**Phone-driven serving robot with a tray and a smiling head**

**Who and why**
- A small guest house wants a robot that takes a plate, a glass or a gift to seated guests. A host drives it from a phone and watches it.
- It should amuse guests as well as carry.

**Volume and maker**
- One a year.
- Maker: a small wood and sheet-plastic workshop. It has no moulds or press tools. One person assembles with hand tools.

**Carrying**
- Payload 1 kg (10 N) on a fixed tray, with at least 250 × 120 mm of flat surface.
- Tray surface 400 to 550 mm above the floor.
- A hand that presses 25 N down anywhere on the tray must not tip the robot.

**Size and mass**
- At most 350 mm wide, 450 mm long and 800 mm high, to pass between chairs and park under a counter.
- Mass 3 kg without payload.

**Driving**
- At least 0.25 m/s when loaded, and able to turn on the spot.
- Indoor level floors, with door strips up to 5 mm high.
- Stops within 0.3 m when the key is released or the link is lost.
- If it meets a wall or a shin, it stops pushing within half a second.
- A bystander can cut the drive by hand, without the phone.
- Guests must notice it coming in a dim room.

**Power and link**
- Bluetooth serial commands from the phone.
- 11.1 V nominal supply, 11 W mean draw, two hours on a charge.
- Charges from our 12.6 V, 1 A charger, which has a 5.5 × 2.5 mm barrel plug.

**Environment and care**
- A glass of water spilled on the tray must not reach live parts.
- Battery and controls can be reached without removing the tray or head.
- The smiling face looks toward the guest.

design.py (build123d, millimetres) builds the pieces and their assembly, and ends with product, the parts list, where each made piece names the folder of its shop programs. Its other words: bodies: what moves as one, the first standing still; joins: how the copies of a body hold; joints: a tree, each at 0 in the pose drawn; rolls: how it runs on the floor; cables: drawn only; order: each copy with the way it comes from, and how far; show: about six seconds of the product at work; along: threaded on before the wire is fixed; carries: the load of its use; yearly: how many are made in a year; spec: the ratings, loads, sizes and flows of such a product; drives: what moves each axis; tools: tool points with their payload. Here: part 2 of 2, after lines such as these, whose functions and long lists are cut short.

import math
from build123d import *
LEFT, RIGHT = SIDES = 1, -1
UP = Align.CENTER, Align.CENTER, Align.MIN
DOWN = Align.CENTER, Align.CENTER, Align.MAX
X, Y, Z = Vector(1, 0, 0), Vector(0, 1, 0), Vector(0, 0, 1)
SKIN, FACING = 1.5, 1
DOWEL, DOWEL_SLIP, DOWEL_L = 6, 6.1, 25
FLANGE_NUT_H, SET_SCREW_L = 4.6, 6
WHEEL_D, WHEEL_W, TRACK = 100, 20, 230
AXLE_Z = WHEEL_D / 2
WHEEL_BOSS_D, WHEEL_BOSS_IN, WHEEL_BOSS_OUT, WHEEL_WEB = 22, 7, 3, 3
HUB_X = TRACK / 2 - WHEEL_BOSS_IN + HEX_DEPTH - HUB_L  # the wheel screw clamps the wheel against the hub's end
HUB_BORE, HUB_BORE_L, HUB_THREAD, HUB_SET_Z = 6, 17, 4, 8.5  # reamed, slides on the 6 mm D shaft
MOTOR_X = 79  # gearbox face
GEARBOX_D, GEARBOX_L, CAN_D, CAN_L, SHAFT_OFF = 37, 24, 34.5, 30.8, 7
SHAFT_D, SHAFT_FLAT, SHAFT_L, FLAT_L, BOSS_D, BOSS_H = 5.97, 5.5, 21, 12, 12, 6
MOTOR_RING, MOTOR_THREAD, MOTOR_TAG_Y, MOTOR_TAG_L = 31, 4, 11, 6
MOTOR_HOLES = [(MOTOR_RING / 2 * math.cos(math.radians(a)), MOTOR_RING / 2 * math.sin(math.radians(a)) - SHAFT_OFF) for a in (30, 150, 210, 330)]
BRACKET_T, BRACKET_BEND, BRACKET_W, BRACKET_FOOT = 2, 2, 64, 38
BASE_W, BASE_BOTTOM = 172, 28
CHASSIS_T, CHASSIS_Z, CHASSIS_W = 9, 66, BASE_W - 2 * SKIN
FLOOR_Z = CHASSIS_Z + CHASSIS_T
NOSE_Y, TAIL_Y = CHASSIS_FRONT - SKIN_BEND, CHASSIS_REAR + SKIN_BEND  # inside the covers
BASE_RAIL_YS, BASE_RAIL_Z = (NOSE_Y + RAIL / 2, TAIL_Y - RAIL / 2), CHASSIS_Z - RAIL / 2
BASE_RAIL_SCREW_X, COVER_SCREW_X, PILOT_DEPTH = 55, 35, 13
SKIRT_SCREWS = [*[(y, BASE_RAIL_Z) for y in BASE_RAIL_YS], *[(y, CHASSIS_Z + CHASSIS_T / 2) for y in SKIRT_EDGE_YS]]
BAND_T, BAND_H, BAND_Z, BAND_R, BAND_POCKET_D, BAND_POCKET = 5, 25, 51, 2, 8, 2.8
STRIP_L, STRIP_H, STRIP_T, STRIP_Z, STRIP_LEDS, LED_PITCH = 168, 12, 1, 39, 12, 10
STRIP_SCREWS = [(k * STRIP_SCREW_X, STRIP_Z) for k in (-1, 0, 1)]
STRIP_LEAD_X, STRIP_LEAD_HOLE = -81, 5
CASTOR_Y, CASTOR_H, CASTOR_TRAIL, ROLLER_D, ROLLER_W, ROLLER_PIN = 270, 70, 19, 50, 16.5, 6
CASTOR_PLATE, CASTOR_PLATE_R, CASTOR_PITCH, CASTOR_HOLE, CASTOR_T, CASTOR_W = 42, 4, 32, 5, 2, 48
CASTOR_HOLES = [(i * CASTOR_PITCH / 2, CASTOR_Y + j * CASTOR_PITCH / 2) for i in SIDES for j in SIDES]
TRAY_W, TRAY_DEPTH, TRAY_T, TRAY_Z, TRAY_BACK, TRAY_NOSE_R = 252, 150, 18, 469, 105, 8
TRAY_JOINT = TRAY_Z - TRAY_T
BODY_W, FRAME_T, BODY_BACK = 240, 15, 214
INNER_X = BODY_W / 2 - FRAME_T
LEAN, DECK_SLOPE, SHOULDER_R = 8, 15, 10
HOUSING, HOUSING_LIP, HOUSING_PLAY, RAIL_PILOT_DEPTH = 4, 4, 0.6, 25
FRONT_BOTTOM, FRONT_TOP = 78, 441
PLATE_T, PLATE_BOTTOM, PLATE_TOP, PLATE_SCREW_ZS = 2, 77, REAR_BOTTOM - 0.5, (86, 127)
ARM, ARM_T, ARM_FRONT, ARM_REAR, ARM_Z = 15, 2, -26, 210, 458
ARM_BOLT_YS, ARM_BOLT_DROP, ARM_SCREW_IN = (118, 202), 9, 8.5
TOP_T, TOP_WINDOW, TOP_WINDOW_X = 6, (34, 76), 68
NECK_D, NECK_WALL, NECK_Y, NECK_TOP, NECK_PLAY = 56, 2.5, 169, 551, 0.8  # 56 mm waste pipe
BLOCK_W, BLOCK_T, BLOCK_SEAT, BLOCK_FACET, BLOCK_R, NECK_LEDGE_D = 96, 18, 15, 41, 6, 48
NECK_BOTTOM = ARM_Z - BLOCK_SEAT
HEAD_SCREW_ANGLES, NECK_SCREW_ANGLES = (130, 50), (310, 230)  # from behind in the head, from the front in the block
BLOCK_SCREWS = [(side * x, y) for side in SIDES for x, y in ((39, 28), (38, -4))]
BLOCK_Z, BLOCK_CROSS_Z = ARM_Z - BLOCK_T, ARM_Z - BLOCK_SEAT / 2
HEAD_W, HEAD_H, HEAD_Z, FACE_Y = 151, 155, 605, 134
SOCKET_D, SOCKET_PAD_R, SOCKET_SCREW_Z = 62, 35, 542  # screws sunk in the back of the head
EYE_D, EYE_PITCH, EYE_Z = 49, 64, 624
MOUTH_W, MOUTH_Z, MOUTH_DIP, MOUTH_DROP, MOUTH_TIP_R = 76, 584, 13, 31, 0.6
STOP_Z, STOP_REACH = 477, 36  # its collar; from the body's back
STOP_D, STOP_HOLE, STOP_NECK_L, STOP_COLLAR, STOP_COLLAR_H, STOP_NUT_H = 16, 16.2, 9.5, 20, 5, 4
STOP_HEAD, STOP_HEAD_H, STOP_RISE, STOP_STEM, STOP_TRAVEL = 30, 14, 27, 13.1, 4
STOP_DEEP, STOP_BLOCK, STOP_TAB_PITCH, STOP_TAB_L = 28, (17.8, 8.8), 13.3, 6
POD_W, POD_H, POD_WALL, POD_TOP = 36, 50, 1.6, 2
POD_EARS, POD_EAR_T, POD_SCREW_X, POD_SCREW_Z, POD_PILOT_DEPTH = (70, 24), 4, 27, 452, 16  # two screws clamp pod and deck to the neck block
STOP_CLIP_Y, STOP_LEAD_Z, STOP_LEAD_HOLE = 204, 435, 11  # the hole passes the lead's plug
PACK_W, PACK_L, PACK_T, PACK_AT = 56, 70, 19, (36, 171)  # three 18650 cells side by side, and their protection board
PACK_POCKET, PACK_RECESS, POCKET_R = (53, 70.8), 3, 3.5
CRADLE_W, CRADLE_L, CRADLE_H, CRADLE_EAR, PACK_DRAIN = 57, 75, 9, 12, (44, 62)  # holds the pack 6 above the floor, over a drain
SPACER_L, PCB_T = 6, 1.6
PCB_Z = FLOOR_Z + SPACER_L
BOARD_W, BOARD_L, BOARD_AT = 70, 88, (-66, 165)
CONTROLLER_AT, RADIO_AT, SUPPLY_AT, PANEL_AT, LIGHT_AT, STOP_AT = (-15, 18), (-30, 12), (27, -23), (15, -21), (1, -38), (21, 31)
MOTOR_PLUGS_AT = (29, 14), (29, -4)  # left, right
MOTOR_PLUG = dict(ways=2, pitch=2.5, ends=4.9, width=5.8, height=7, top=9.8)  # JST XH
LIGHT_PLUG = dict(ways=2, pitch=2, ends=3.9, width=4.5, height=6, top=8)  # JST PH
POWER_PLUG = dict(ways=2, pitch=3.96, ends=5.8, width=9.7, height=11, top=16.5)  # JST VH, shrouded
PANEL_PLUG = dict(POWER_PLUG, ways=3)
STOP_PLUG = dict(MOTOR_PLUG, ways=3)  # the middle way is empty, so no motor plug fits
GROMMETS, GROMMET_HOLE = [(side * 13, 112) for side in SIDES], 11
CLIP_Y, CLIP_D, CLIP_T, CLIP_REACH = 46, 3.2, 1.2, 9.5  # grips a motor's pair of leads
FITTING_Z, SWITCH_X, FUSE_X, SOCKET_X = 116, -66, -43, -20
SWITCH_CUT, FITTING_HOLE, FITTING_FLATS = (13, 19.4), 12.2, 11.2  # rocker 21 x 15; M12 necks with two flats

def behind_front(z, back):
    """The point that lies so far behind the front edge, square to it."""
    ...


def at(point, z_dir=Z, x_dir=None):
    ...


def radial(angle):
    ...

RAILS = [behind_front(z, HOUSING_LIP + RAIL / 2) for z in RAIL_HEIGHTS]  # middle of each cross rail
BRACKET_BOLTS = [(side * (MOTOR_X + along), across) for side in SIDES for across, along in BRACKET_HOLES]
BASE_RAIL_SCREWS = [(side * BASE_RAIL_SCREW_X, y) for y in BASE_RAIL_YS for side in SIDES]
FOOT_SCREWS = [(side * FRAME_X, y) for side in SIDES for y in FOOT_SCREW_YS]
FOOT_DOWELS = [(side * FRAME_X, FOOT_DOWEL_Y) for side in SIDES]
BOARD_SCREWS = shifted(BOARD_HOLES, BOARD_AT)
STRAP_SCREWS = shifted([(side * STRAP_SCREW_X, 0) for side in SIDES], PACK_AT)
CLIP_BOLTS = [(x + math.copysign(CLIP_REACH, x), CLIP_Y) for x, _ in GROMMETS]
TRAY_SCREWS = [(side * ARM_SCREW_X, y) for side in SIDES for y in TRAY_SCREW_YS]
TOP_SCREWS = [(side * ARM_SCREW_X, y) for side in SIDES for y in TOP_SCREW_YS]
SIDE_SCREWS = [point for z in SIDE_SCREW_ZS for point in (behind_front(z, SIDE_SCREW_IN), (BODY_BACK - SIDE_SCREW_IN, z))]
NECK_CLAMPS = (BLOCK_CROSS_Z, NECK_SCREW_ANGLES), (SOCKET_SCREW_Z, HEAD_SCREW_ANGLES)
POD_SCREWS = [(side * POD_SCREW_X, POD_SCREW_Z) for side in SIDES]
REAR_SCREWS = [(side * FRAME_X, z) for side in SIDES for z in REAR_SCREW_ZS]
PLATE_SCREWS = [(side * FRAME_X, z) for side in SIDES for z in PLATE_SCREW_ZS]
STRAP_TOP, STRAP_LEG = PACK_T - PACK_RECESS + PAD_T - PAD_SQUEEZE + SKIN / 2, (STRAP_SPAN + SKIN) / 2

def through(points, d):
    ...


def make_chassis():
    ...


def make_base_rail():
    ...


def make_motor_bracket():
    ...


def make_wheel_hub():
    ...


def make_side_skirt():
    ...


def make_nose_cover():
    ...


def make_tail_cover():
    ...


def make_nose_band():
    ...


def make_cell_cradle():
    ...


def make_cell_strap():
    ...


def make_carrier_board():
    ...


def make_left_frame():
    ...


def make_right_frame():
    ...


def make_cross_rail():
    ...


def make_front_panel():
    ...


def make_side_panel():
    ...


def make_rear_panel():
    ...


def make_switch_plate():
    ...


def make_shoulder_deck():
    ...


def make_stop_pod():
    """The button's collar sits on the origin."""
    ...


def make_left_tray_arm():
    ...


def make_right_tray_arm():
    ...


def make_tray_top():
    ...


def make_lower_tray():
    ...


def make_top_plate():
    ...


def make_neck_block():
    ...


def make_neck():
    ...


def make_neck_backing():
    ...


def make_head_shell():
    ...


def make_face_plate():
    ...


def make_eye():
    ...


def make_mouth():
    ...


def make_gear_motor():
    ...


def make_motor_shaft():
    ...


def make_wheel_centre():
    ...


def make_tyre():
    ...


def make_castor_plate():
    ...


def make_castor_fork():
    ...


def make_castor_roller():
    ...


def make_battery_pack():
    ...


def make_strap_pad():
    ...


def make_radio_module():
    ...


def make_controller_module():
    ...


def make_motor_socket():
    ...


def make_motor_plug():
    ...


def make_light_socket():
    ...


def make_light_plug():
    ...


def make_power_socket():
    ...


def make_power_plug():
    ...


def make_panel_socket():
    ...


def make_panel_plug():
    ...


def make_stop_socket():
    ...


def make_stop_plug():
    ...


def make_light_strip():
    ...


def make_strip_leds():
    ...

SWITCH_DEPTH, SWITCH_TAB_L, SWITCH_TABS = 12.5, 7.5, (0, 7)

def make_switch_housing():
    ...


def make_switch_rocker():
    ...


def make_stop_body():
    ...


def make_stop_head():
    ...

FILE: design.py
def make_stop_nut():
    with BuildPart() as nut, Locations((0, 0, -POD_TOP)):
        Cylinder(STOP_COLLAR / 2, STOP_NUT_H, align=DOWN)
        with PolarLocations(STOP_COLLAR / 2, 12):
            Cylinder(1, STOP_NUT_H, align=DOWN, mode=Mode.SUBTRACT)
        Hole(STOP_D / 2)
    return nut.part


def make_stop_contacts():
    with BuildPart() as contacts:
        with Locations((0, 0, -STOP_NECK_L)):
            Box(STOP_COLLAR, STOP_COLLAR, 6, align=DOWN)  # coupling on the body's end
            fillet(contacts.edges().filter_by(Axis.Z), 2)
            with GridLocations(0, STOP_BLOCK[1], 1, 2):
                Box(STOP_BLOCK[0], STOP_BLOCK[1] - 0.3, STOP_DEEP - STOP_NECK_L, align=DOWN)
        with Locations((0, STOP_BLOCK[1] / 2, -STOP_DEEP)), GridLocations(STOP_TAB_PITCH, 0, 2, 1):
            Box(0.5, 2.8, STOP_TAB_L, align=DOWN)
    return contacts.part


FITTING_NECK, FUSE_L, SOCKET_L, TAG_L = 12, 22, 14, 4.5


def panel_fitting(flange_d, flange_h, length, tags):
    with BuildPart() as fitting:
        Cylinder(FITTING_NECK / 2, length, align=DOWN)
        Box(FITTING_NECK, FITTING_FLATS - 0.2, length, align=DOWN, mode=Mode.INTERSECT)
        Cylinder(flange_d / 2, flange_h, align=UP)
        chamfer(fitting.edges().group_by(Axis.Z)[-1], 0.5)
        with Locations(*[(0, y, -length) for y in tags]):
            Box(2.2, 0.4, TAG_L, align=DOWN)
    return fitting.part


def make_fuse_holder():
    with BuildPart() as holder:
        add(panel_fitting(15, 3, FUSE_L, (-4, 4)))
        Cylinder(5.5, 9, align=UP)  # cap, with the fuse in it
        with Locations((0, 0, 9)):
            Box(11, 1.2, 3, mode=Mode.SUBTRACT)
    return holder.part


def make_charge_socket():
    with BuildPart() as socket:
        add(panel_fitting(13.8, 2, SOCKET_L, (-4, 0, 4)))
        with BuildSketch(Plane.XY.offset(2)):
            Circle(6.3 / 2)
            Circle(2.45 / 2, mode=Mode.SUBTRACT)
        extrude(amount=-10, mode=Mode.SUBTRACT)
    return socket.part


def make_panel_nut():
    with BuildPart() as nut:
        with BuildSketch():
            RegularPolygon(7, 6, major_radius=False)
            Circle(FITTING_NECK / 2, mode=Mode.SUBTRACT)
        extrude(amount=-4.3)
    return nut.part


CHARGE_PLUG_L = 34


def make_charge_plug():
    with BuildPart() as plug:
        with BuildSketch(Plane.XZ):
            Polygon((2.45 / 2, -7.5), (2.75, -7.5), (2.75, 2), (5, 2), (5, 20), (3.2, 24), (2.5, CHARGE_PLUG_L), (0, CHARGE_PLUG_L), (0, 2), (2.45 / 2, 2), align=None)
        revolve(axis=Axis.Z)
    return plug.part


def make_grommet():
    with BuildPart() as grommet:
        Cylinder(7, 1.5, align=UP)
        Cylinder(GROMMET_HOLE / 2 + 0.3, CHASSIS_T, align=DOWN)  # squeezed in its hole
        Hole(4)
        fillet(grommet.edges().filter_by(GeomType.CIRCLE).group_by(Axis.Z)[-1], 0.7)
        chamfer(grommet.edges().filter_by(GeomType.CIRCLE).group_by(Axis.Z)[0], 0.5)
    return grommet.part


def make_cable_clip():
    with BuildPart() as clip:
        with BuildSketch(Plane.XZ):
            Rectangle(CLIP_REACH + 5, 2 * CLIP_T, align=Align.MIN)
            with Locations((0, CLIP_D / 2 + CLIP_T)):
                Circle(CLIP_D / 2 + CLIP_T)
                Circle(CLIP_D / 2, mode=Mode.SUBTRACT)
        extrude(amount=5, both=True)
        fillet(clip.edges().filter_by(Axis.Z).group_by(Axis.X)[-1], 4)
        through([(CLIP_REACH, 0)], 4.4)
    return clip.part


# ---------------------------------------------------------------- fasteners

def screw(d, length, head_d=0, head_h=0, point=0, hexagon=0):
    """A pan head stands on z = 0; without head_h the head is countersunk below it. The recess is a cross unless a hexagon is given."""
    r = d / 2
    tip = [(0, -length), (0.1 * d, -length), (r, point * d - length)] if point else [(0, -length), (0.8 * r, -length), (r, 0.1 * d - length)]
    if head_h:
        head = [(r, 0), (head_d / 2, 0), (head_d / 2, 0.5 * head_h), (0.3 * head_d, head_h), (0, head_h)]
    else:
        head = [(r, r - head_d / 2), (head_d / 2, 0), (0, 0)] if head_d else [(r, 0), (0, 0)]
    with BuildPart() as part:
        with BuildSketch(Plane.XZ):
            Polygon(*tip, *head, align=None)
        revolve(axis=Axis.Z)
        with BuildSketch(Plane.XY.offset(head_h)):
            if hexagon:
                RegularPolygon(hexagon / 2, 6, major_radius=False)
            else:
                Rectangle(d, d / 4)
                Rectangle(d / 4, d)
        extrude(amount=-0.4 * d, mode=Mode.SUBTRACT)
    return part.part


def wood_screw(d, length):
    return screw(d, length, 2 * d, point=1.2)


def tapping_screw(d, length):
    return screw(d, length, 1.9 * d, 0.83 * d, point=0.8)


def pan_screw(d, length):
    return screw(d, length, *{3: (5.6, 2.4), 4: (8, 3.1)}[d])


def sunk_screw(d, length):
    return screw(d, length, 2.24 * d, hexagon={3: 2, 4: 2.5}[d])


def lock_nut(d):
    flats, height = {3: (5.5, 4), 4: (7, 5)}[d]
    with BuildPart() as nut:
        with BuildSketch():
            RegularPolygon(flats / 2, 6, major_radius=False)
        extrude(amount=0.8 * d)
        Cylinder(0.47 * flats, height, align=UP)
        Hole(d / 2)
    return nut.part


def make_flange_nut():
    with BuildPart() as nut:
        with BuildSketch():
            RegularPolygon(3.5, 6, major_radius=False)
        extrude(amount=FLANGE_NUT_H)
        Cylinder(5, 0.8, align=UP)
        with Locations((0, 0, 0.8)):
            Cone(5, 3.5, 0.7, align=UP)
        Hole(2)
    return nut.part


def make_spacer():
    with BuildPart() as spacer:
        Cylinder(3, SPACER_L, align=UP)
        Hole(3.2 / 2)
    return spacer.part


def make_dowel():
    with BuildPart() as dowel:
        Cylinder(DOWEL / 2 - 0.03, DOWEL_L, align=UP)
        chamfer(dowel.edges().filter_by(GeomType.CIRCLE), 0.7)
    return dowel.part


# ---------------------------------------------------------------- places

MOTORS = [at((side * MOTOR_X, 0, AXLE_Z), side * X, side * Y) for side in SIDES]
HUBS = [motor * Pos(Z=HUB_X - MOTOR_X) for motor in MOTORS]
WHEELS = [motor * Pos(Z=TRACK / 2 - MOTOR_X) for motor in MOTORS]
CASTOR = Location((0, CASTOR_Y, CASTOR_H), 90)
PACK = Pos(*PACK_AT, FLOOR_Z + CRADLE_H - PACK_RECESS + PACK_T / 2)
STRAP = Location((*PACK_AT, FLOOR_Z + CRADLE_H), 90)
BOARD_TOP = Pos(*BOARD_AT, PCB_Z + PCB_T)
HEAD = at((0, FACE_Y, HEAD_Z), -Y, X)
STRIP = at((0, NOSE_Y - SKIN, STRIP_Z), -Y, X)
PLATE_Y = BODY_BACK + PLATE_T
SWITCH = at((SWITCH_X, PLATE_Y, FITTING_Z), Y, Z)
FUSE, SOCKET = [at((x, PLATE_Y, FITTING_Z), Y, -X) for x in (FUSE_X, SOCKET_X)]
STOP = Pos(0, BODY_BACK + STOP_REACH, STOP_Z)

if __name__ == "__main__":
    bracket, motor, shaft, hub, centre, tyre = make_motor_bracket(), make_gear_motor(), make_motor_shaft(), make_wheel_hub(), make_wheel_centre(), make_tyre()
    base_rail, cross_rail, skirt, side_panel, eye = make_base_rail(), make_cross_rail(), make_side_skirt(), make_side_panel(), make_eye()
    roller, grommet, clip, dowel, panel_nut = make_castor_roller(), make_grommet(), make_cable_clip(), make_dowel(), make_panel_nut()
    motor_socket, motor_plug, spacer, flange_nut, backing = make_motor_socket(), make_motor_plug(), make_spacer(), make_flange_nut(), make_neck_backing()
    m3x5, m4x10, m4x12, set_screw = pan_screw(3, 5), pan_screw(4, 10), pan_screw(4, 12), screw(HUB_THREAD, SET_SCREW_L, hexagon=2)
    m3x16, castor_screw, m4x20, m4x25, m3_nut, m4_nut = sunk_screw(3, 16), sunk_screw(4, 12), sunk_screw(4, 20), sunk_screw(4, 25), lock_nut(3), lock_nut(4)
    wood_20, wood_35 = wood_screw(3, 20), wood_screw(3.5, 35)
    short_screw, panel_screw, board_screw, long_screw, neck_screw = [tapping_screw(2.9, length) for length in (9.5, 13, 16, 19, 25)]
    side_screw, clip_screw, pod_screw, foot_screw = tapping_screw(2.2, 9.5), *[tapping_screw(3.5, length) for length in (13, 19, 32)]
    assembly = Compound(children=[
        Pos(Z=CHASSIS_Z) * make_chassis(),  # Chassis-1
        *[Location((side * MOTOR_X, 0, CHASSIS_Z), -90 * side) * bracket for side in SIDES],  # Motor bracket
        *[place * motor for place in MOTORS],  # Gear motor
        *[place * shaft for place in MOTORS],  # Motor shaft
        *[place * Pos(x, y, BRACKET_T) * m3x5 for place in MOTORS for x, y in MOTOR_HOLES],  # Motor screw
        *[Pos(x, y, FLOOR_Z) * m4x20 for x, y in BRACKET_BOLTS],  # Bracket bolt
        *[at((x, y, CHASSIS_Z - BRACKET_T), -Z) * flange_nut for x, y in BRACKET_BOLTS],  # Bracket nut
        *[place * hub for place in HUBS],  # Wheel hub
        *[place * at((0, SHAFT_FLAT - SHAFT_D / 2 + SET_SCREW_L, HUB_SET_Z), Y) * set_screw for place in HUBS],  # Set screw
        *[place * centre for place in WHEELS],  # Wheel centre
        *[place * tyre for place in WHEELS],  # Tyre
        *[place * Pos(Z=WHEEL_BOSS_OUT) * m4x12 for place in WHEELS],  # Wheel screw
        CASTOR * make_castor_plate(),  # Castor plate-1
        CASTOR * make_castor_fork(),  # Castor fork-1
        *[CASTOR * place * roller for place in (Location((2 * CASTOR_TRAIL, 0, 0), 180), Location())],  # Castor roller
        *[Pos(x, y, FLOOR_Z) * castor_screw for x, y in CASTOR_HOLES],  # Castor screw
        *[at((x, y, CASTOR_H - CASTOR_T), -Z) * flange_nut for x, y in CASTOR_HOLES],  # Castor nut
        *[Location((0, y, BASE_RAIL_Z), turn) * base_rail for y, turn in zip(BASE_RAIL_YS, (0, 180))],  # Base rail
        *[Pos(x, y, FLOOR_Z) * wood_20 for x, y in BASE_RAIL_SCREWS],  # Base rail screw
        *[at((side * (BASE_W - SKIN) / 2 - SKIN / 2, 0, 0), X, Y) * skirt for side in SIDES],  # Side skirt
        *[at((side * BASE_W / 2, y, z), side * X) * panel_screw for side in SIDES for y, z in SKIRT_SCREWS],  # Skirt screw
        Location() * make_nose_cover(),  # Nose cover-1
        Location() * make_tail_cover(),  # Tail cover-1
        *[at((side * COVER_SCREW_X, y + way * SKIN, BASE_RAIL_Z), way * Y) * panel_screw for y, way in ((NOSE_Y, -1), (TAIL_Y, 1)) for side in SIDES],  # Cover screw
        at((0, NOSE_Y - SKIN, BAND_Z + BAND_H / 2), -Y, X) * make_nose_band(),  # Nose band-1
        STRIP * make_light_strip(),  # Light strip-1
        STRIP * Pos(Z=STRIP_T) * make_strip_leds(),  # Strip LEDs-1
        *[STRIP * Pos(x, 0, STRIP_T) * m4x10 for x, _ in STRIP_SCREWS],  # Strip screw
        *[at((x, NOSE_Y, z), Y, X) * m4_nut for x, z in STRIP_SCREWS],  # Strip nut
        *[Pos(x, y, FLOOR_Z) * grommet for x, y in GROMMETS],  # Grommet
        *[at((x, CLIP_Y, CHASSIS_Z), -Z, x * X) * clip for x, _ in GROMMETS],  # Cable clip
        *[Pos(x, y, FLOOR_Z) * m4x20 for x, y in CLIP_BOLTS],  # Clip bolt
        *[at((x, y, CHASSIS_Z - 2 * CLIP_T), -Z, Y) * m4_nut for x, y in CLIP_BOLTS],  # Clip nut
        Pos(*PACK_AT, FLOOR_Z) * make_cell_cradle(),  # Cell cradle-1
        PACK * make_battery_pack(),  # Battery pack-1
        STRAP * make_cell_strap(),  # Cell strap-1
        STRAP * Pos(Z=STRAP_TOP - SKIN / 2) * make_strap_pad(),  # Strap pad-1
        *[Pos(x, y, FLOOR_Z + CRADLE_H + SKIN) * long_screw for x, y in STRAP_SCREWS],  # Strap screw
        *[Pos(x, y, FLOOR_Z) * spacer for x, y in BOARD_SCREWS],  # Spacer
        *[Pos(x, y, PCB_Z + PCB_T) * board_screw for x, y in BOARD_SCREWS],  # Board screw
        Pos(*BOARD_AT, PCB_Z) * make_carrier_board(),  # Carrier board-1
        BOARD_TOP * Pos(CONTROLLER_AT) * make_controller_module(),  # Controller module-1
        BOARD_TOP * Pos(RADIO_AT) * make_radio_module(),  # Radio module-1
        *[BOARD_TOP * Pos(place) * motor_socket for place in MOTOR_PLUGS_AT],  # Motor socket
        *[BOARD_TOP * Pos(place) * motor_plug for place in MOTOR_PLUGS_AT],  # Motor plug
        BOARD_TOP * Location(LIGHT_AT, 90) * make_light_socket(),  # Light socket-1
        BOARD_TOP * Location(LIGHT_AT, 90) * make_light_plug(),  # Light plug-1
        BOARD_TOP * Pos(SUPPLY_AT) * make_power_socket(),  # Power socket-1
        BOARD_TOP * Pos(SUPPLY_AT) * make_power_plug(),  # Power plug-1
        BOARD_TOP * Pos(PANEL_AT) * make_panel_socket(),  # Panel socket-1
        BOARD_TOP * Pos(PANEL_AT) * make_panel_plug(),  # Panel plug-1
        BOARD_TOP * Location(STOP_AT, 90) * make_stop_socket(),  # Stop socket-1
        BOARD_TOP * Location(STOP_AT, 90) * make_stop_plug(),  # Stop plug-1
        at((BODY_W / 2, 0, 0), X, Y) * make_left_frame(),  # Left frame-1
        at((-BODY_W / 2, 0, 0), X, Y) * make_right_frame(),  # Right frame-1
        *[Location((0, y, z), (-LEAN, 0, 0)) * cross_rail for y, z in RAILS],  # Cross rail
        *[at((side * BODY_W / 2, y, z), side * X) * wood_35 for side in SIDES for y, z in RAILS],  # Rail screw
        *[Pos(x, y, CHASSIS_Z) * dowel for x, y in FOOT_DOWELS],  # Dowel
        *[at((x, y, CHASSIS_Z), -Z) * foot_screw for x, y in FOOT_SCREWS],  # Foot screw
        at((INNER_X, 0, ARM_Z), Y, -Z) * make_left_tray_arm(),  # Left tray arm-1
        at((-INNER_X, 0, ARM_Z), Y, X) * make_right_tray_arm(),  # Right tray arm-1
        *[at((side * BODY_W / 2, y, ARM_Z - ARM_BOLT_DROP), side * X) * m4x25 for side in SIDES for y in ARM_BOLT_YS],  # Arm bolt
        *[at((side * (INNER_X - ARM_T), y, ARM_Z - ARM_BOLT_DROP), -side * X, Y) * m4_nut for side in SIDES for y in ARM_BOLT_YS],  # Arm nut
        Pos(Z=TRAY_JOINT) * make_tray_top(),  # Tray top-1
        Pos(Z=TRAY_JOINT) * make_lower_tray(),  # Lower tray-1
        *[at((x, y, ARM_Z - ARM_T), -Z) * short_screw for x, y in TRAY_SCREWS],  # Tray screw
        Pos(Z=ARM_Z) * make_top_plate(),  # Top plate-1
        *[Pos(x, y, ARM_Z + TOP_T) * m3x16 for x, y in TOP_SCREWS],  # Top plate screw
        *[at((x, y, ARM_Z - ARM_T), -Z, Y) * m3_nut for x, y in TOP_SCREWS],  # Top plate nut
        Pos(0, NECK_Y, BLOCK_Z) * make_neck_block(),  # Neck block-1
        *[Pos(x, NECK_Y + y, ARM_Z + TOP_T) * wood_20 for x, y in BLOCK_SCREWS],  # Block screw
        Pos(0, NECK_Y, NECK_BOTTOM) * make_neck(),  # Neck-1
        *[Location((0, NECK_Y, z), angles[0] - HEAD_SCREW_ANGLES[0]) * backing for z, angles in NECK_CLAMPS],  # Neck backing
        *[at(Vector(0, NECK_Y, BLOCK_CROSS_Z) + radial(angle) * BLOCK_FACET, radial(angle)) * neck_screw for angle in NECK_SCREW_ANGLES],  # Neck screw
        Location() * make_shoulder_deck(),  # Shoulder deck-1
        STOP * make_stop_pod(),  # Stop pod-1
        *[at((x, BODY_BACK + POD_EAR_T, z), Y) * pod_screw for x, z in POD_SCREWS],  # Pod screw
        STOP * make_stop_body(),  # Stop button-1
        STOP * make_stop_head(),  # Stop button head-1
        STOP * make_stop_nut(),  # Stop button nut-1
        STOP * make_stop_contacts(),  # Stop contacts-1
        at((0, STOP_CLIP_Y, BLOCK_Z), -Z, X) * clip,  # Cable clip-3
        at((CLIP_REACH, STOP_CLIP_Y, BLOCK_Z - 2 * CLIP_T), -Z) * clip_screw,  # Clip screw-1
        at((0, *behind_front(FRONT_BOTTOM, HOUSING_LIP)), -Y.rotate(Axis.X, -LEAN), X) * make_front_panel(),  # Front panel-1
        *[at((side * (BODY_W + FACING) / 2 - FACING / 2, 0, 0), X, Y) * side_panel for side in SIDES],  # Side panel
        *[at((side * (BODY_W / 2 + FACING), y, z), side * X) * side_screw for side in SIDES for y, z in SIDE_SCREWS],  # Side screw
        at((0, BODY_BACK + SKIN, 0), -Y, X) * make_rear_panel(),  # Rear panel-1
        *[at((x, BODY_BACK + SKIN, z), Y) * panel_screw for x, z in REAR_SCREWS],  # Rear screw
        at((0, PLATE_Y, 0), -Y, X) * make_switch_plate(),  # Switch plate-1
        *[at((x, PLATE_Y, z), Y) * panel_screw for x, z in PLATE_SCREWS],  # Switch plate screw
        SWITCH * make_switch_housing(),  # Main switch-1
        SWITCH * make_switch_rocker(),  # Switch rocker-1
        FUSE * make_fuse_holder(),  # Fuse holder-1
        SOCKET * make_charge_socket(),  # Charge socket-1
        *[place * Pos(Z=-PLATE_T) * panel_nut for place in (FUSE, SOCKET)],  # Panel nut
        SOCKET * make_charge_plug(),  # Charge plug-1
        HEAD * make_head_shell(),  # Head shell-1
        *[at(Vector(0, NECK_Y, SOCKET_SCREW_Z) + radial(angle) * SOCKET_PAD_R, radial(angle)) * long_screw for angle in HEAD_SCREW_ANGLES],  # Head screw
        HEAD * make_face_plate(),  # Face plate-1
        *[HEAD * Pos(side * EYE_PITCH / 2, EYE_Z - HEAD_Z) * eye for side in SIDES],  # Eye
        HEAD * Pos(0, MOUTH_Z - HEAD_Z) * make_mouth(),  # Mouth-1
    ])


# ---------------------------------------------------------------- harness

POWER_WIRE, THIN_WIRE, CORD = 1.6, 1.1, 3  # 0.5 mm2, 0.14 mm2, two-core flex
DRIVE_WIRE = 1.6  # motor and stop pairs: 0.33 mm2 (AWG 22, UL 1007), the most that JST XH contacts take


def wire(d, colour, *corners):
    """A lead along these corners, each bent at 3.3 diameters."""
    points = [Vector(corner) for corner in corners]
    ways = [(b - a).normalized() for a, b in zip(points, points[1:])]
    stations = [(points[0], ways[0])]
    for point, a, b in zip(points[1:], ways, ways[1:]):
        back = 3.3 * d * math.tan(math.radians(a.get_angle(b)) / 2)
        stations += [(point - a * back, a), (point + b * back, b)]
    stations.append((points[-1], ways[-1]))
    return {"d": d, "finish": f"{colour} plastic", "through": [["frame", list(point), list(way)] for point, way in stations]}


def above(point, z):
    return point.X, point.Y, z


def plug_pins(place, ways, pitch, top, **_):
    return [(BOARD_TOP * place * Pos(0, (k - (ways - 1) / 2) * pitch, top)).position for k in range(ways)]


def motor_leads():
    """From the motors' tags through a clip and a grommet to their plugs, which pass the grommet."""
    tag_x, tag_z, run_z = MOTOR_X - GEARBOX_L - CAN_L - MOTOR_TAG_L + 1.5, AXLE_Z - SHAFT_OFF + 1.5, CHASSIS_Z - CLIP_T - CLIP_D / 2
    for side, (gx, gy), plug, z in zip(SIDES, GROMMETS, MOTOR_PLUGS_AT, (101, 106)):
        for way, colour, pin in zip(SIDES, ("red", "black"), plug_pins(Pos(plug), **MOTOR_PLUG)):
            x, tag = gx + side * way * DRIVE_WIRE / 2, Vector(side * tag_x, way * MOTOR_TAG_Y, tag_z)
            y, top = gy + 0.5, z + side * way
            yield wire(DRIVE_WIRE, colour, tag, above(tag, run_z), (x, CLIP_Y - 16, run_z), (x, CLIP_Y + 8, run_z), (x, CLIP_Y + 18, run_z - 3), (x, y, run_z - 3), (x, y, top), above(pin, top), pin)


def light_leads():
    x, gy = GROMMETS[1]
    for way, colour, pin in zip(SIDES, ("red", "black"), plug_pins(Location(LIGHT_AT, 90), **LIGHT_PLUG)):
        y, z, run_z = NOSE_Y + 24 - way, STRIP_Z + way, CHASSIS_Z - CLIP_T - CLIP_D / 2 + way * (CLIP_D - THIN_WIRE) / 2
        rise = gy + 0.5 - 2 * way
        yield wire(THIN_WIRE, colour, (STRIP_LEAD_X, NOSE_Y - SKIN, z), (STRIP_LEAD_X, y, z), (x, y, z), (x, y, run_z), (x, CLIP_Y + 8, run_z), (x, CLIP_Y + 18, run_z - 3),
                   (x, rise, run_z - 3), (x, rise, 101 - way), above(pin, 101 - way), pin)


def battery_leads():
    """The pack's own pair. It lies over the motors' and the light strip's leads, and no lead crosses the pack, its strap or the strap's screws."""
    for way, colour, pin in zip(SIDES, ("black", "red"), plug_pins(Pos(SUPPLY_AT), **POWER_PLUG)):
        start, z = (PACK * Pos(way, -PACK_L / 2)).position, 114 + way
        rise = start - Y * (8 + way)
        yield wire(POWER_WIRE, colour, start, rise, above(rise, z), above(pin, z), pin)


def panel_leads():
    """The switch plate is wired on the bench, with sleeved tags. Its three leads end in one plug, with a loop that lets it lie on the tail."""
    fuse_out, fuse_in = [(FUSE * Pos(0, y, -FUSE_L - TAG_L)).position for y in (-4, 4)]
    pin_tag, sleeve_tag = [(SOCKET * Pos(0, y, -SOCKET_L - TAG_L)).position for y in (0, 4)]
    switch_in, switch_out = [(SWITCH * Pos(x, 0, -SWITCH_DEPTH - SWITCH_TAB_L)).position for x in SWITCH_TABS]
    lane, loop_z = fuse_in.Y - 6, 185
    for tag in switch_in, pin_tag:
        yield wire(POWER_WIRE, "red", fuse_out, (fuse_out.X, lane, fuse_out.Z), (tag.X, lane, tag.Z), tag)
    for colour, pin, tag in zip(("black", "red", "orange"), plug_pins(Pos(PANEL_AT), **PANEL_PLUG), (sleeve_tag, fuse_in, switch_out)):
        yield wire(POWER_WIRE, colour, pin, above(pin, loop_z), (tag.X, lane, loop_z), (tag.X, lane, tag.Z), tag)


def stop_leads():
    """From the button's sleeved tabs through the deck and a clip, down beside the pack and under the switch plate's fittings to their plug."""
    run_z = BLOCK_Z - CLIP_T - CLIP_D / 2
    for way, pin in zip(SIDES, plug_pins(Location(STOP_AT, 90), **STOP_PLUG)[::-2]):
        tab = (STOP * Pos(way * STOP_TAB_PITCH / 2, STOP_BLOCK[1] / 2, -STOP_DEEP - STOP_TAB_L)).position
        x, z = way * DRIVE_WIRE / 2, 100 + way
        yield wire(DRIVE_WIRE, "orange", tab, above(tab, run_z), (x, BODY_BACK + 10, run_z), (x, STOP_CLIP_Y - 14, run_z), (x - 6, pin.Y + 2 * way, z), above(pin, z), pin)


def charging_cord():
    start, z = (SOCKET * Pos(Z=CHARGE_PLUG_L)).position, CORD / 2
    yield wire(CORD, "black", start, start + Y * 85, (5, 375, 50), (55, 385, z), (116, 388, z), (168, 392, z), (240, 368, z), (300, 337, z), (392, 262, z))


# ---------------------------------------------------------------- product

def made(folder, material, finish):
    return {"folder": folder, "material": material, "finish": finish}


def unit(name, material, finish, grams, **more):
    return {"bought": name, "material": material, "finish": finish, "grams": grams, **more}


def thread(male, d, pitch, start, end):
    return {"male": male, "d": d, "pitch": pitch, "from": start, "to": end}


def copies(name, last, first=1):
    return [f"{name}-{k}" for k in range(first, last + 1)]


def put(names, way, travel=40):
    return {"put": [names] if isinstance(names, str) else names, "from": list(way), "travel": travel}


def each_side(name, count=1):
    """The left copies from the left, the right ones from the right."""
    return [put(copies(name, (k + 1) * count, k * count + 1), side * X) for k, side in enumerate(SIDES)]


def round_the_neck(name, angles):
    return [put(f"{name}-{k}", radial(angle)) for k, angle in enumerate(angles, 1)]

def drive_group(k, side):
    return [{"group": f"drive {k}", "steps": [{"put": [f"Motor bracket-{k}"]}, put([f"Gear motor-{k}", f"Motor shaft-{k}"], -side * X), put(copies("Motor screw", 4 * k, 4 * k - 3), side * X)]},
            put(f"@drive {k}", -Z)]


WHITE, BLACK, BLACK_PAINT = "white plastic", "black plastic", "black paint"
MOTOR = "gear motor 37 mm, 12 V, 100 rpm, 0.35 N m"
WHEEL = "robot wheel 100 x 20, 12 mm hexagon, rubber tyre"
SWIVEL = "twin-wheel castor 50, plate 42 x 42, 40 kg"
LED_STRIP = "rigid LED strip 12 V 2.9 W, twelve 5050 LEDs, 168 x 12, three fixing holes"
ROCKER = "KCD1 rocker switch 21 x 15, snap-in, 1-pole, 10 A"
STOP_BUTTON = "emergency stop button 16 mm, 30 mm head, twist release, 1 NC"
PH2 = "JST PH keyed connector, 2 ways, 2 A"
XH2, XH3 = [f"JST XH keyed connector, {ways} ways, 3 A" for ways in (2, 3)]
VH2, VH3 = [f"JST VH keyed connector, {ways} ways, 10 A" for ways in (2, 3)]

product = {
    "name": "Bluetooth serving robot with tray and smiling head",
    "yearly": 1,
    "pieces": {
        "Chassis": made("chassis", "plywood", BLACK_PAINT),
        "Base rail": made("base_rail", "pine", "pine"),
        "Motor bracket": made("motor_bracket", "mild steel S235", "zinc steel"),
        "Wheel hub": made("wheel_hub", "aluminium 6061-T6", "aluminium"),
        "Side skirt": made("side_skirt", "ABS", WHITE),
        "Nose cover": made("nose_cover", "ABS", WHITE),
        "Tail cover": made("tail_cover", "ABS", WHITE),
        "Nose band": made("nose_band", "ABS", BLACK),
        "Cell cradle": made("cell_cradle", "PA12", WHITE),
        "Cell strap": made("cell_strap", "ABS", WHITE),
        "Carrier board": made("carrier_board", "FR4", "green"),
        "Left frame": made("left_frame", "plywood", BLACK_PAINT),
        "Right frame": made("right_frame", "plywood", BLACK_PAINT),
        "Cross rail": made("cross_rail", "pine", BLACK_PAINT),
        "Front panel": made("front_panel", "ABS", WHITE),
        "Side panel": made("side_panel", "ABS", WHITE),
        "Rear panel": made("rear_panel", "ABS", WHITE),
        "Switch plate": made("switch_plate", "aluminium 5052-H32", "white paint"),
        "Shoulder deck": made("shoulder_deck", "ABS", WHITE),
        "Stop pod": made("stop_pod", "PA12", "yellow plastic"),
        "Left tray arm": made("left_tray_arm", "aluminium 6063-T6", "aluminium"),
        "Right tray arm": made("right_tray_arm", "aluminium 6063-T6", "aluminium"),
        "Tray top": made("tray_top", "plywood", BLACK_PAINT),
        "Lower tray": made("lower_tray", "foam", WHITE),
        "Top plate": made("top_plate", "plywood", "plywood"),
        "Neck block": made("neck_block", "plywood", "plywood"),
        "Neck": made("neck", "PVC", BLACK_PAINT),
        "Neck backing": made("neck_backing", "PA12", WHITE),
        "Head shell": made("head_shell", "PA12", WHITE),
        "Face plate": made("face_plate", "ABS", BLACK),
        "Eye": made("eye", "ABS", WHITE),
        "Mouth": made("mouth", "ABS", WHITE),
        "Gear motor": unit(MOTOR, "steel", "zinc steel", 158, threads=[thread(False, 3, 0.5, [x, y, 0], [x, y, -MOTOR_THREAD]) for x, y in MOTOR_HOLES]),
        "Motor shaft": unit(MOTOR, "steel", "steel", 7),
        "Wheel centre": unit(WHEEL, "ABS", "#b8b8b4 plastic", 25),
        "Tyre": unit(WHEEL, "rubber", "black rubber", 48),
        "Castor plate": unit(SWIVEL, "zinc steel", "zinc steel", 55.6),
        "Castor fork": unit(SWIVEL, "PA6", BLACK, 27.6),
        "Castor roller": unit(SWIVEL, "PA6", BLACK, 17.3),
        "Battery pack": unit("lithium-ion battery pack 3 x 18650, 11.1 V 2.6 Ah, 70 x 56 x 19, shrink-wrapped, with protection board (BMS) 10 A and thermistor inside, two leads", "PVC", "#2a6fd0 plastic", 150),
        "Strap pad": unit("self-adhesive foam tape 15 x 3, 40 long", "foam", "black rubber", 0.2),
        "Controller module": unit("Arduino Nano controller module, ATmega328P 16 MHz, 7 to 12 V", "FR4", "#1d5fa8 plastic", 7),
        "Radio module": unit("HC-05 Bluetooth serial module, 3.6 to 6 V, 40 mA", "FR4", "#1d5fa8 plastic", 4),
        "Motor socket": unit(XH2, "PA6", WHITE, 0.3),
        "Motor plug": unit(XH2, "PA6", WHITE, 0.2),
        "Light socket": unit(PH2, "PA6", WHITE, 0.2),
        "Light plug": unit(PH2, "PA6", WHITE, 0.1),
        "Power socket": unit(VH2, "PA6", WHITE, 0.8),
        "Power plug": unit(VH2, "PA6", WHITE, 0.8),
        "Panel socket": unit(VH3, "PA6", WHITE, 1.2),
        "Panel plug": unit(VH3, "PA6", WHITE, 1.2),
        "Stop socket": unit(XH3, "PA6", WHITE, 0.4),
        "Stop plug": unit(XH3, "PA6", WHITE, 0.3),
        "Light strip": unit(LED_STRIP, "FR4", "#c9c8bd plastic", 3.7),
        "Strip LEDs": unit(LED_STRIP, "epoxy", "#f4f1dc plastic", 1.2),
        "Main switch": unit(ROCKER, "PA6", BLACK, 2.8),
        "Switch rocker": unit(ROCKER, "PA6", "#c0281e plastic", 0.9),
        "Stop button": unit(STOP_BUTTON, "PA6", BLACK, 5, threads=[thread(True, STOP_D, 1, [0, 0, -STOP_NECK_L], [0, 0, -0.5])]),
        "Stop button head": unit(STOP_BUTTON, "PA6", "red plastic", 6),
        "Stop button nut": unit(STOP_BUTTON, "PA6", "grey plastic", 1.5, threads=[thread(False, STOP_D, 1, [0, 0, -POD_TOP - STOP_NUT_H], [0, 0, -POD_TOP])]),
        "Stop contacts": unit(STOP_BUTTON, "PA6", "grey plastic", 5),
        "Fuse holder": unit("panel fuse holder M12 with fuse 5 x 20, 3.15 A", "bakelite", BLACK, 5, threads=[thread(True, FITTING_NECK, 1, [0, 0, -FUSE_L], [0, 0, 0])]),
        "Charge socket": unit("DC barrel jack 5.5 x 2.5 for a panel, M12, 24 V 5 A", "PA6", BLACK, 2.6, threads=[thread(True, FITTING_NECK, 1, [0, 0, -SOCKET_L], [0, 0, 0])]),
        "Panel nut": unit("panel nut M12 x 1, 14 across flats", "brass", "nickel", 2, threads=[thread(False, FITTING_NECK, 1, [0, 0, -4.3], [0, 0, 0])]),
        "Charge plug": unit("DC barrel plug 5.5 x 2.5 on the lead of a 12.6 V 1 A charger", "PVC", BLACK, 4),
        "Grommet": unit("push-in rubber sleeve grommet for an 11 mm hole, bore 8, 9 long", "rubber", "black rubber", 0.7),
        "Cable clip": unit("nylon P-clip 3.2 mm, 10 wide, M4, black", "PA6", BLACK, 0.6, flexible=True),
        "Spacer": unit("round spacer M3 x 6, bore 3.2, outside 6, nylon", "PA6", WHITE, 0.14),
        **{name: unit("serrated flange nut M4, class 8, zinc plated", "steel", "zinc steel", 1.5, threads=[thread(False, 4, 0.7, [0, 0, 0], [0, 0, FLANGE_NUT_H])])
           for name in ("Bracket nut", "Castor nut")},
        "Dowel": unit("plain beech dowel 6 x 25", "beech", "beech", 0.5),
        # The motor, set and wheel screws have a nylon locking patch
        **{name: {"bought": size} for size, names in {
            "ISO7045 M3x5": ["Motor screw"], "ISO7045 M4x10": ["Strip screw"], "ISO7045 M4x12": ["Wheel screw"], "ISO4026 M4x6": ["Set screw"],
            "ISO10642 M3x16": ["Top plate screw"], "ISO10642 M4x12": ["Castor screw"], "ISO10642 M4x20": ["Bracket bolt", "Clip bolt"], "ISO10642 M4x25": ["Arm bolt"],
            "ISO10511 M3": ["Top plate nut"], "ISO10511 M4": ["Arm nut", "Clip nut", "Strip nut"],
            "WOOD 3x20": ["Base rail screw", "Block screw"], "WOOD 3.5x35": ["Rail screw"],
            "TAPPING 2.9x9.5": ["Tray screw"], "TAPPING 2.9x16": ["Board screw"], "TAPPING 2.9x19": ["Head screw", "Strap screw"], "TAPPING 2.9x25": ["Neck screw"],
            "TAPPING 2.9x13": ["Skirt screw", "Cover screw", "Rear screw", "Switch plate screw"],
            "TAPPING 2.2x9.5": ["Side screw"], "TAPPING 3.5x13": ["Clip screw"], "TAPPING 3.5x19": ["Pod screw"], "TAPPING 3.5x32": ["Foot screw"]}.items() for name in names},
    },
    "bodies": {
        "frame": [],
        **{body: [f"{name}-{k}" for name in ("Motor shaft", "Wheel hub", "Set screw", "Wheel centre", "Tyre", "Wheel screw")] for k, body in ((1, "left wheel"), (2, "right wheel"))},
        "castor fork": ["Castor fork-1"],
        "left castor roller": ["Castor roller-1"],
        "right castor roller": ["Castor roller-2"],
        "stop head": ["Stop button head-1"],
    },
    "joins": [
        *[["Front panel-1", name, "glue"] for name in copies("Cross rail", len(RAILS))],
        ["Dowel-1", "Left frame-1", "glue"], ["Dowel-2", "Right frame-1", "glue"],
        ["Lower tray-1", "Tray top-1", "glue"], *[[name, "Neck-1", "glue"] for name in copies("Neck backing", 2)],
        ["Face plate-1", "Head shell-1", "glue"], *[[name, "Face plate-1", "glue"] for name in ("Eye-1", "Eye-2", "Mouth-1")],
        ["Strip LEDs-1", "Light strip-1", "solder"],
        # These two are on double-sided tape; the band peels off to bare the nose cover's screws
        ["Nose band-1", "Nose cover-1", "glue"], ["Strap pad-1", "Cell strap-1", "glue"],
        *[[name, "Carrier board-1", "solder"] for name in ("Controller module-1", "Radio module-1", *copies("Motor socket", 2), "Light socket-1", "Power socket-1", "Panel socket-1", "Stop socket-1")],
        ["Charge plug-1", "Charge socket-1", "press"],  # spring contacts grip it, and it pulls off by hand
        ["Main switch-1", "Switch plate-1", "snap"], *[[name, "Chassis-1", "press"] for name in copies("Grommet", 2)],
    ],
    "joints": [
        {"name": "left wheel", "type": "hinge", "on": "frame", "moves": "left wheel", "at": [TRACK / 2, 0, AXLE_Z], "axis": [1, 0, 0]},
        {"name": "right wheel", "type": "hinge", "on": "frame", "moves": "right wheel", "at": [-TRACK / 2, 0, AXLE_Z], "axis": [1, 0, 0]},
        {"name": "castor swivel", "type": "hinge", "on": "frame", "moves": "castor fork", "at": [0, CASTOR_Y, CASTOR_H], "axis": [0, 0, 1]},
        *[{"name": f"{hand} castor roll", "type": "hinge", "on": "castor fork", "moves": f"{hand} castor roller",
           "at": [side * (CASTOR_W - ROLLER_W) / 2, CASTOR_Y + CASTOR_TRAIL, ROLLER_D / 2], "axis": [1, 0, 0]} for hand, side in (("left", LEFT), ("right", RIGHT))],
        {"name": "stop button", "type": "slide", "on": "frame", "moves": "stop head", "at": [0, BODY_BACK + STOP_REACH, STOP_Z + STOP_RISE], "axis": [0, 0, -1], "range": [0, STOP_TRAVEL]},
    ],
    # The motors give 1.2 N m on 2 A, so the bridges' 1 A limit sets the peak. The speed is theirs under load on 11.1 V: 0.4 m/s.
    "drives": [{"joint": joint, "by": [f"Gear motor-{k}", f"Motor shaft-{k}"], "rated": 0.35, "peak": 0.55, "speed": 460} for k, joint in ((1, "left wheel"), (2, "right wheel"))],
    "rolls": {"along": [0, -1, 0], "wheels": [["left wheel", "Tyre-1"], ["right wheel", "Tyre-2"], ["left castor roll", "Castor roller-1"], ["right castor roll", "Castor roller-2"]]},
    "tools": [{"on": "Tray top-1", "at": [0, TRAY_BACK - TRAY_DEPTH / 2, TRAY_Z], "payload_kg": 1}],
    "carries": [{"on": ["Tray top-1"], "newtons": 10}],
    # Pack rail: a sealed pack, 11.1 V 2.6 Ah (12.6 V full), whose own board watches the cells and their heat and cuts a short circuit, plugs into the carrier board.
    #   The panel plug leads it through the 3.15 A fuse and the main switch and back, on 0.5 mm2 wire; 2.4 A flow at most.
    #   The main switch cuts every load. The 12.6 V 1 A charger joins between fuse and switch.
    # Motor rail: 11.1 V, 2 A at most, from the main switch through the stop button's normally closed 5 A contact, by a 0.33 mm2 pair and the stop plug.
    #   The button, a broken lead or a pulled plug cuts both drives without the program. The controller reads this rail's voltage; once it has
    #   failed, the drives stay off until the button is released and the phone sends a new start.
    #   Each motor has a DRV8231A bridge (3.7 A) on the carrier board, and a 0.33 mm2 pair through a grommet and a clip.
    #   The bridge mirrors the motor's current, in drive and in slow decay, into 2k2: 3.3 V an ampere, which the controller reads.
    #   Against the 3.3 V reference this holds it to 1 A when it starts, stalls or reverses; it then makes 0.6 W.
    # Stall and collision: rolling takes 0.03 N m a wheel, 0.08 on the speed ramp; a tyre that spins against an obstacle takes 0.12 or more, a locked one 0.55.
    #   Both drives stop when one has given over 0.1 N m (0.16 A above its free-running current) for 0.2 s, and wait for a new key press.
    #   The free-running current is recorded with the wheels lifted, at steady speed and along each ramp, so what speeds up the rotor doesn't count as load.
    #   For door strips a second held key raises that level to the rated 0.35 N m, ahead only; both drives then also stop after 0.4 s above 0.1 N m.
    #   There is no bumper and no range sensor.
    # Link: the robot runs only while a key is held, which the phone repeats every 0.1 s. It ramps to a stop when the radio's STATE line falls, or after
    #   0.5 s without a command: 0.24 m in all from full speed. The controller's watchdog turns the bridges off if the program hangs.
    #   It ramps at 0.5 m/s2, to 0.3 m/s ahead and 0.2 m/s in reverse, and into a turn at 100 deg/s2, one ramp at a time.
    #   The gears' friction holds the robot on a level floor. There is no brake and no encoder.
    # Logic rail: 5 V 0.1 A from the controller's own regulator, ahead of the stop button, for it and the Bluetooth module.
    # Light: 11.1 V 0.25 A, through a 0.5 A resettable fuse and a transistor on the carrier board, by a pair to the strip.
    "cables": [*battery_leads(), *panel_leads(), *stop_leads(), *motor_leads(), *light_leads(), *charging_cord()],
    "order": [
        {"put": ["Chassis-1"]},
        *drive_group(1, LEFT), *drive_group(2, RIGHT),
        put(copies("Bracket bolt", 8), Z), put(copies("Bracket nut", 8), -Z),
        put(["Castor plate-1", "Castor fork-1", *copies("Castor roller", 2)], -Z, 80), put(copies("Castor screw", 4), Z),
        *[{"put": copies("Castor nut", 2 * k, 2 * k - 1), "path": [[0, 0, -6], [side * 40, 0, 0]]} for k, side in enumerate(SIDES, 1)],
        put(copies("Base rail", 2), -Z), put(copies("Base rail screw", 4), Z),
        put(copies("Grommet", 2), Z), put(copies("Clip bolt", 2), Z), put(copies("Cable clip", 2), -Z), put(copies("Clip nut", 2), -Z),
        {"group": "controller", "steps": [
            {"put": ["Carrier board-1"]}, put(["Controller module-1", "Radio module-1"], Z), *[put([f"Motor socket-{k}", f"Motor plug-{k}"], Z) for k in (1, 2)],
            *[put([f"{name} socket-1", f"{name} plug-1"], Z) for name in ("Light", "Power", "Panel", "Stop")]]},
        put(copies("Spacer", 4), Z), put("@controller", Z), put(copies("Board screw", 4), Z),
        put("Cell cradle-1", Z), put("Battery pack-1", Z), {"group": "strap", "steps": [{"put": ["Cell strap-1"]}, put("Strap pad-1", -Z)]}, put("@strap", Z), put(copies("Strap screw", 2), Z),
        *each_side("Side skirt"), *each_side("Skirt screw", len(SKIRT_SCREWS)),
        {"group": "nose", "steps": [{"put": ["Nose cover-1"]}, put(["Light strip-1", "Strip LEDs-1"], -Y), put(copies("Strip screw", 3), -Y), put(copies("Strip nut", 3), Y)]},
        put("@nose", -Y), put(copies("Cover screw", 2), -Y), put("Nose band-1", -Y),
        put("Tail cover-1", Y), put(copies("Cover screw", 4, 3), Y),
        {"group": "left side", "steps": [
            {"put": ["Left frame-1"]}, put("Left tray arm-1", -X), put(copies("Arm bolt", 2), X), put(copies("Arm nut", 2), -X), put("Dowel-1", -Z)]},
        {"group": "body", "steps": [
            {"put": ["Right frame-1"]}, put("Right tray arm-1", X), put(copies("Arm bolt", 4, 3), -X), put(copies("Arm nut", 4, 3), X), put("Dowel-2", -Z),
            put(copies("Cross rail", len(RAILS)), X), put("@left side", X), *each_side("Rail screw", len(RAILS))]},
        put("@body", Z, 80), put(copies("Foot screw", 4), -Z),
        {"group": "pipe", "steps": [{"put": ["Neck-1"]}, put("Neck backing-1", -Z), put("Neck backing-2", Z)]},
        {"group": "neck", "steps": [
            {"put": ["Neck block-1"]}, put("Top plate-1", Z), put(copies("Block screw", 4), Z), put("@pipe", Z), *round_the_neck("Neck screw", NECK_SCREW_ANGLES)]},
        put("@neck", Z, 70), put(copies("Top plate screw", 4), Z), put(copies("Top plate nut", 4), -Z, 15),
        put("Front panel-1", -Y), put("Shoulder deck-1", Z, 100), *each_side("Side panel"), *each_side("Side screw", len(SIDE_SCREWS)),
        {"group": "stop", "steps": [
            {"put": ["Stop pod-1"]}, put(["Stop button-1", "Stop button head-1"], Z),
            *[{"put": [name], "path": [[0, 0, -9], [0, -60, 0]]} for name in ("Stop button nut-1", "Stop contacts-1")]]},
        put("@stop", Y), put(copies("Pod screw", 2), Y), put("Cable clip-3", -Z), put("Clip screw-1", -Z),
        put("Tray top-1", Z), put(copies("Tray screw", 4), -Z), put("Lower tray-1", -Y, 160),
        {"group": "head", "steps": [{"put": ["Head shell-1"]}, put("Face plate-1", -Y), put(["Eye-1", "Eye-2", "Mouth-1"], -Y)]},
        put("@head", Z), *round_the_neck("Head screw", HEAD_SCREW_ANGLES),
        *each_side("Wheel hub"), put(copies("Set screw", 2), Z),
        *[put([f"Wheel centre-{k}", f"Tyre-{k}"], side * X) for k, side in enumerate(SIDES, 1)], *each_side("Wheel screw"),
        {"group": "switches", "steps": [
            {"put": ["Switch plate-1"]}, put(["Main switch-1", "Switch rocker-1"], Y), put(["Fuse holder-1", "Charge socket-1"], Y), put(copies("Panel nut", 2), -Y)]},
        put("@switches", Y), put(copies("Switch plate screw", 4), Y),
        put("Rear panel-1", Y), put(copies("Rear screw", len(REAR_SCREWS)), Y), put("Charge plug-1", Y),
    ],
    "show": [
        {"light": True, "seconds": 0.5},
        {"move": {"roll": 400}, "seconds": 2.2},
        {"light": True, "seconds": 0.6},
        {"move": {"roll": 340, "castor swivel": 180}, "seconds": 1},
        {"move": {"roll": 0}, "seconds": 2.1},
    ],
    "spec": {"size": [256, None, 683], "grams": 3000, "volts": 11.1, "watts": 11, "run_hours": 2, "loads": [{"on": "Tray top-1", "newtons": 10, "way": [0, 0, -1]}]},
}
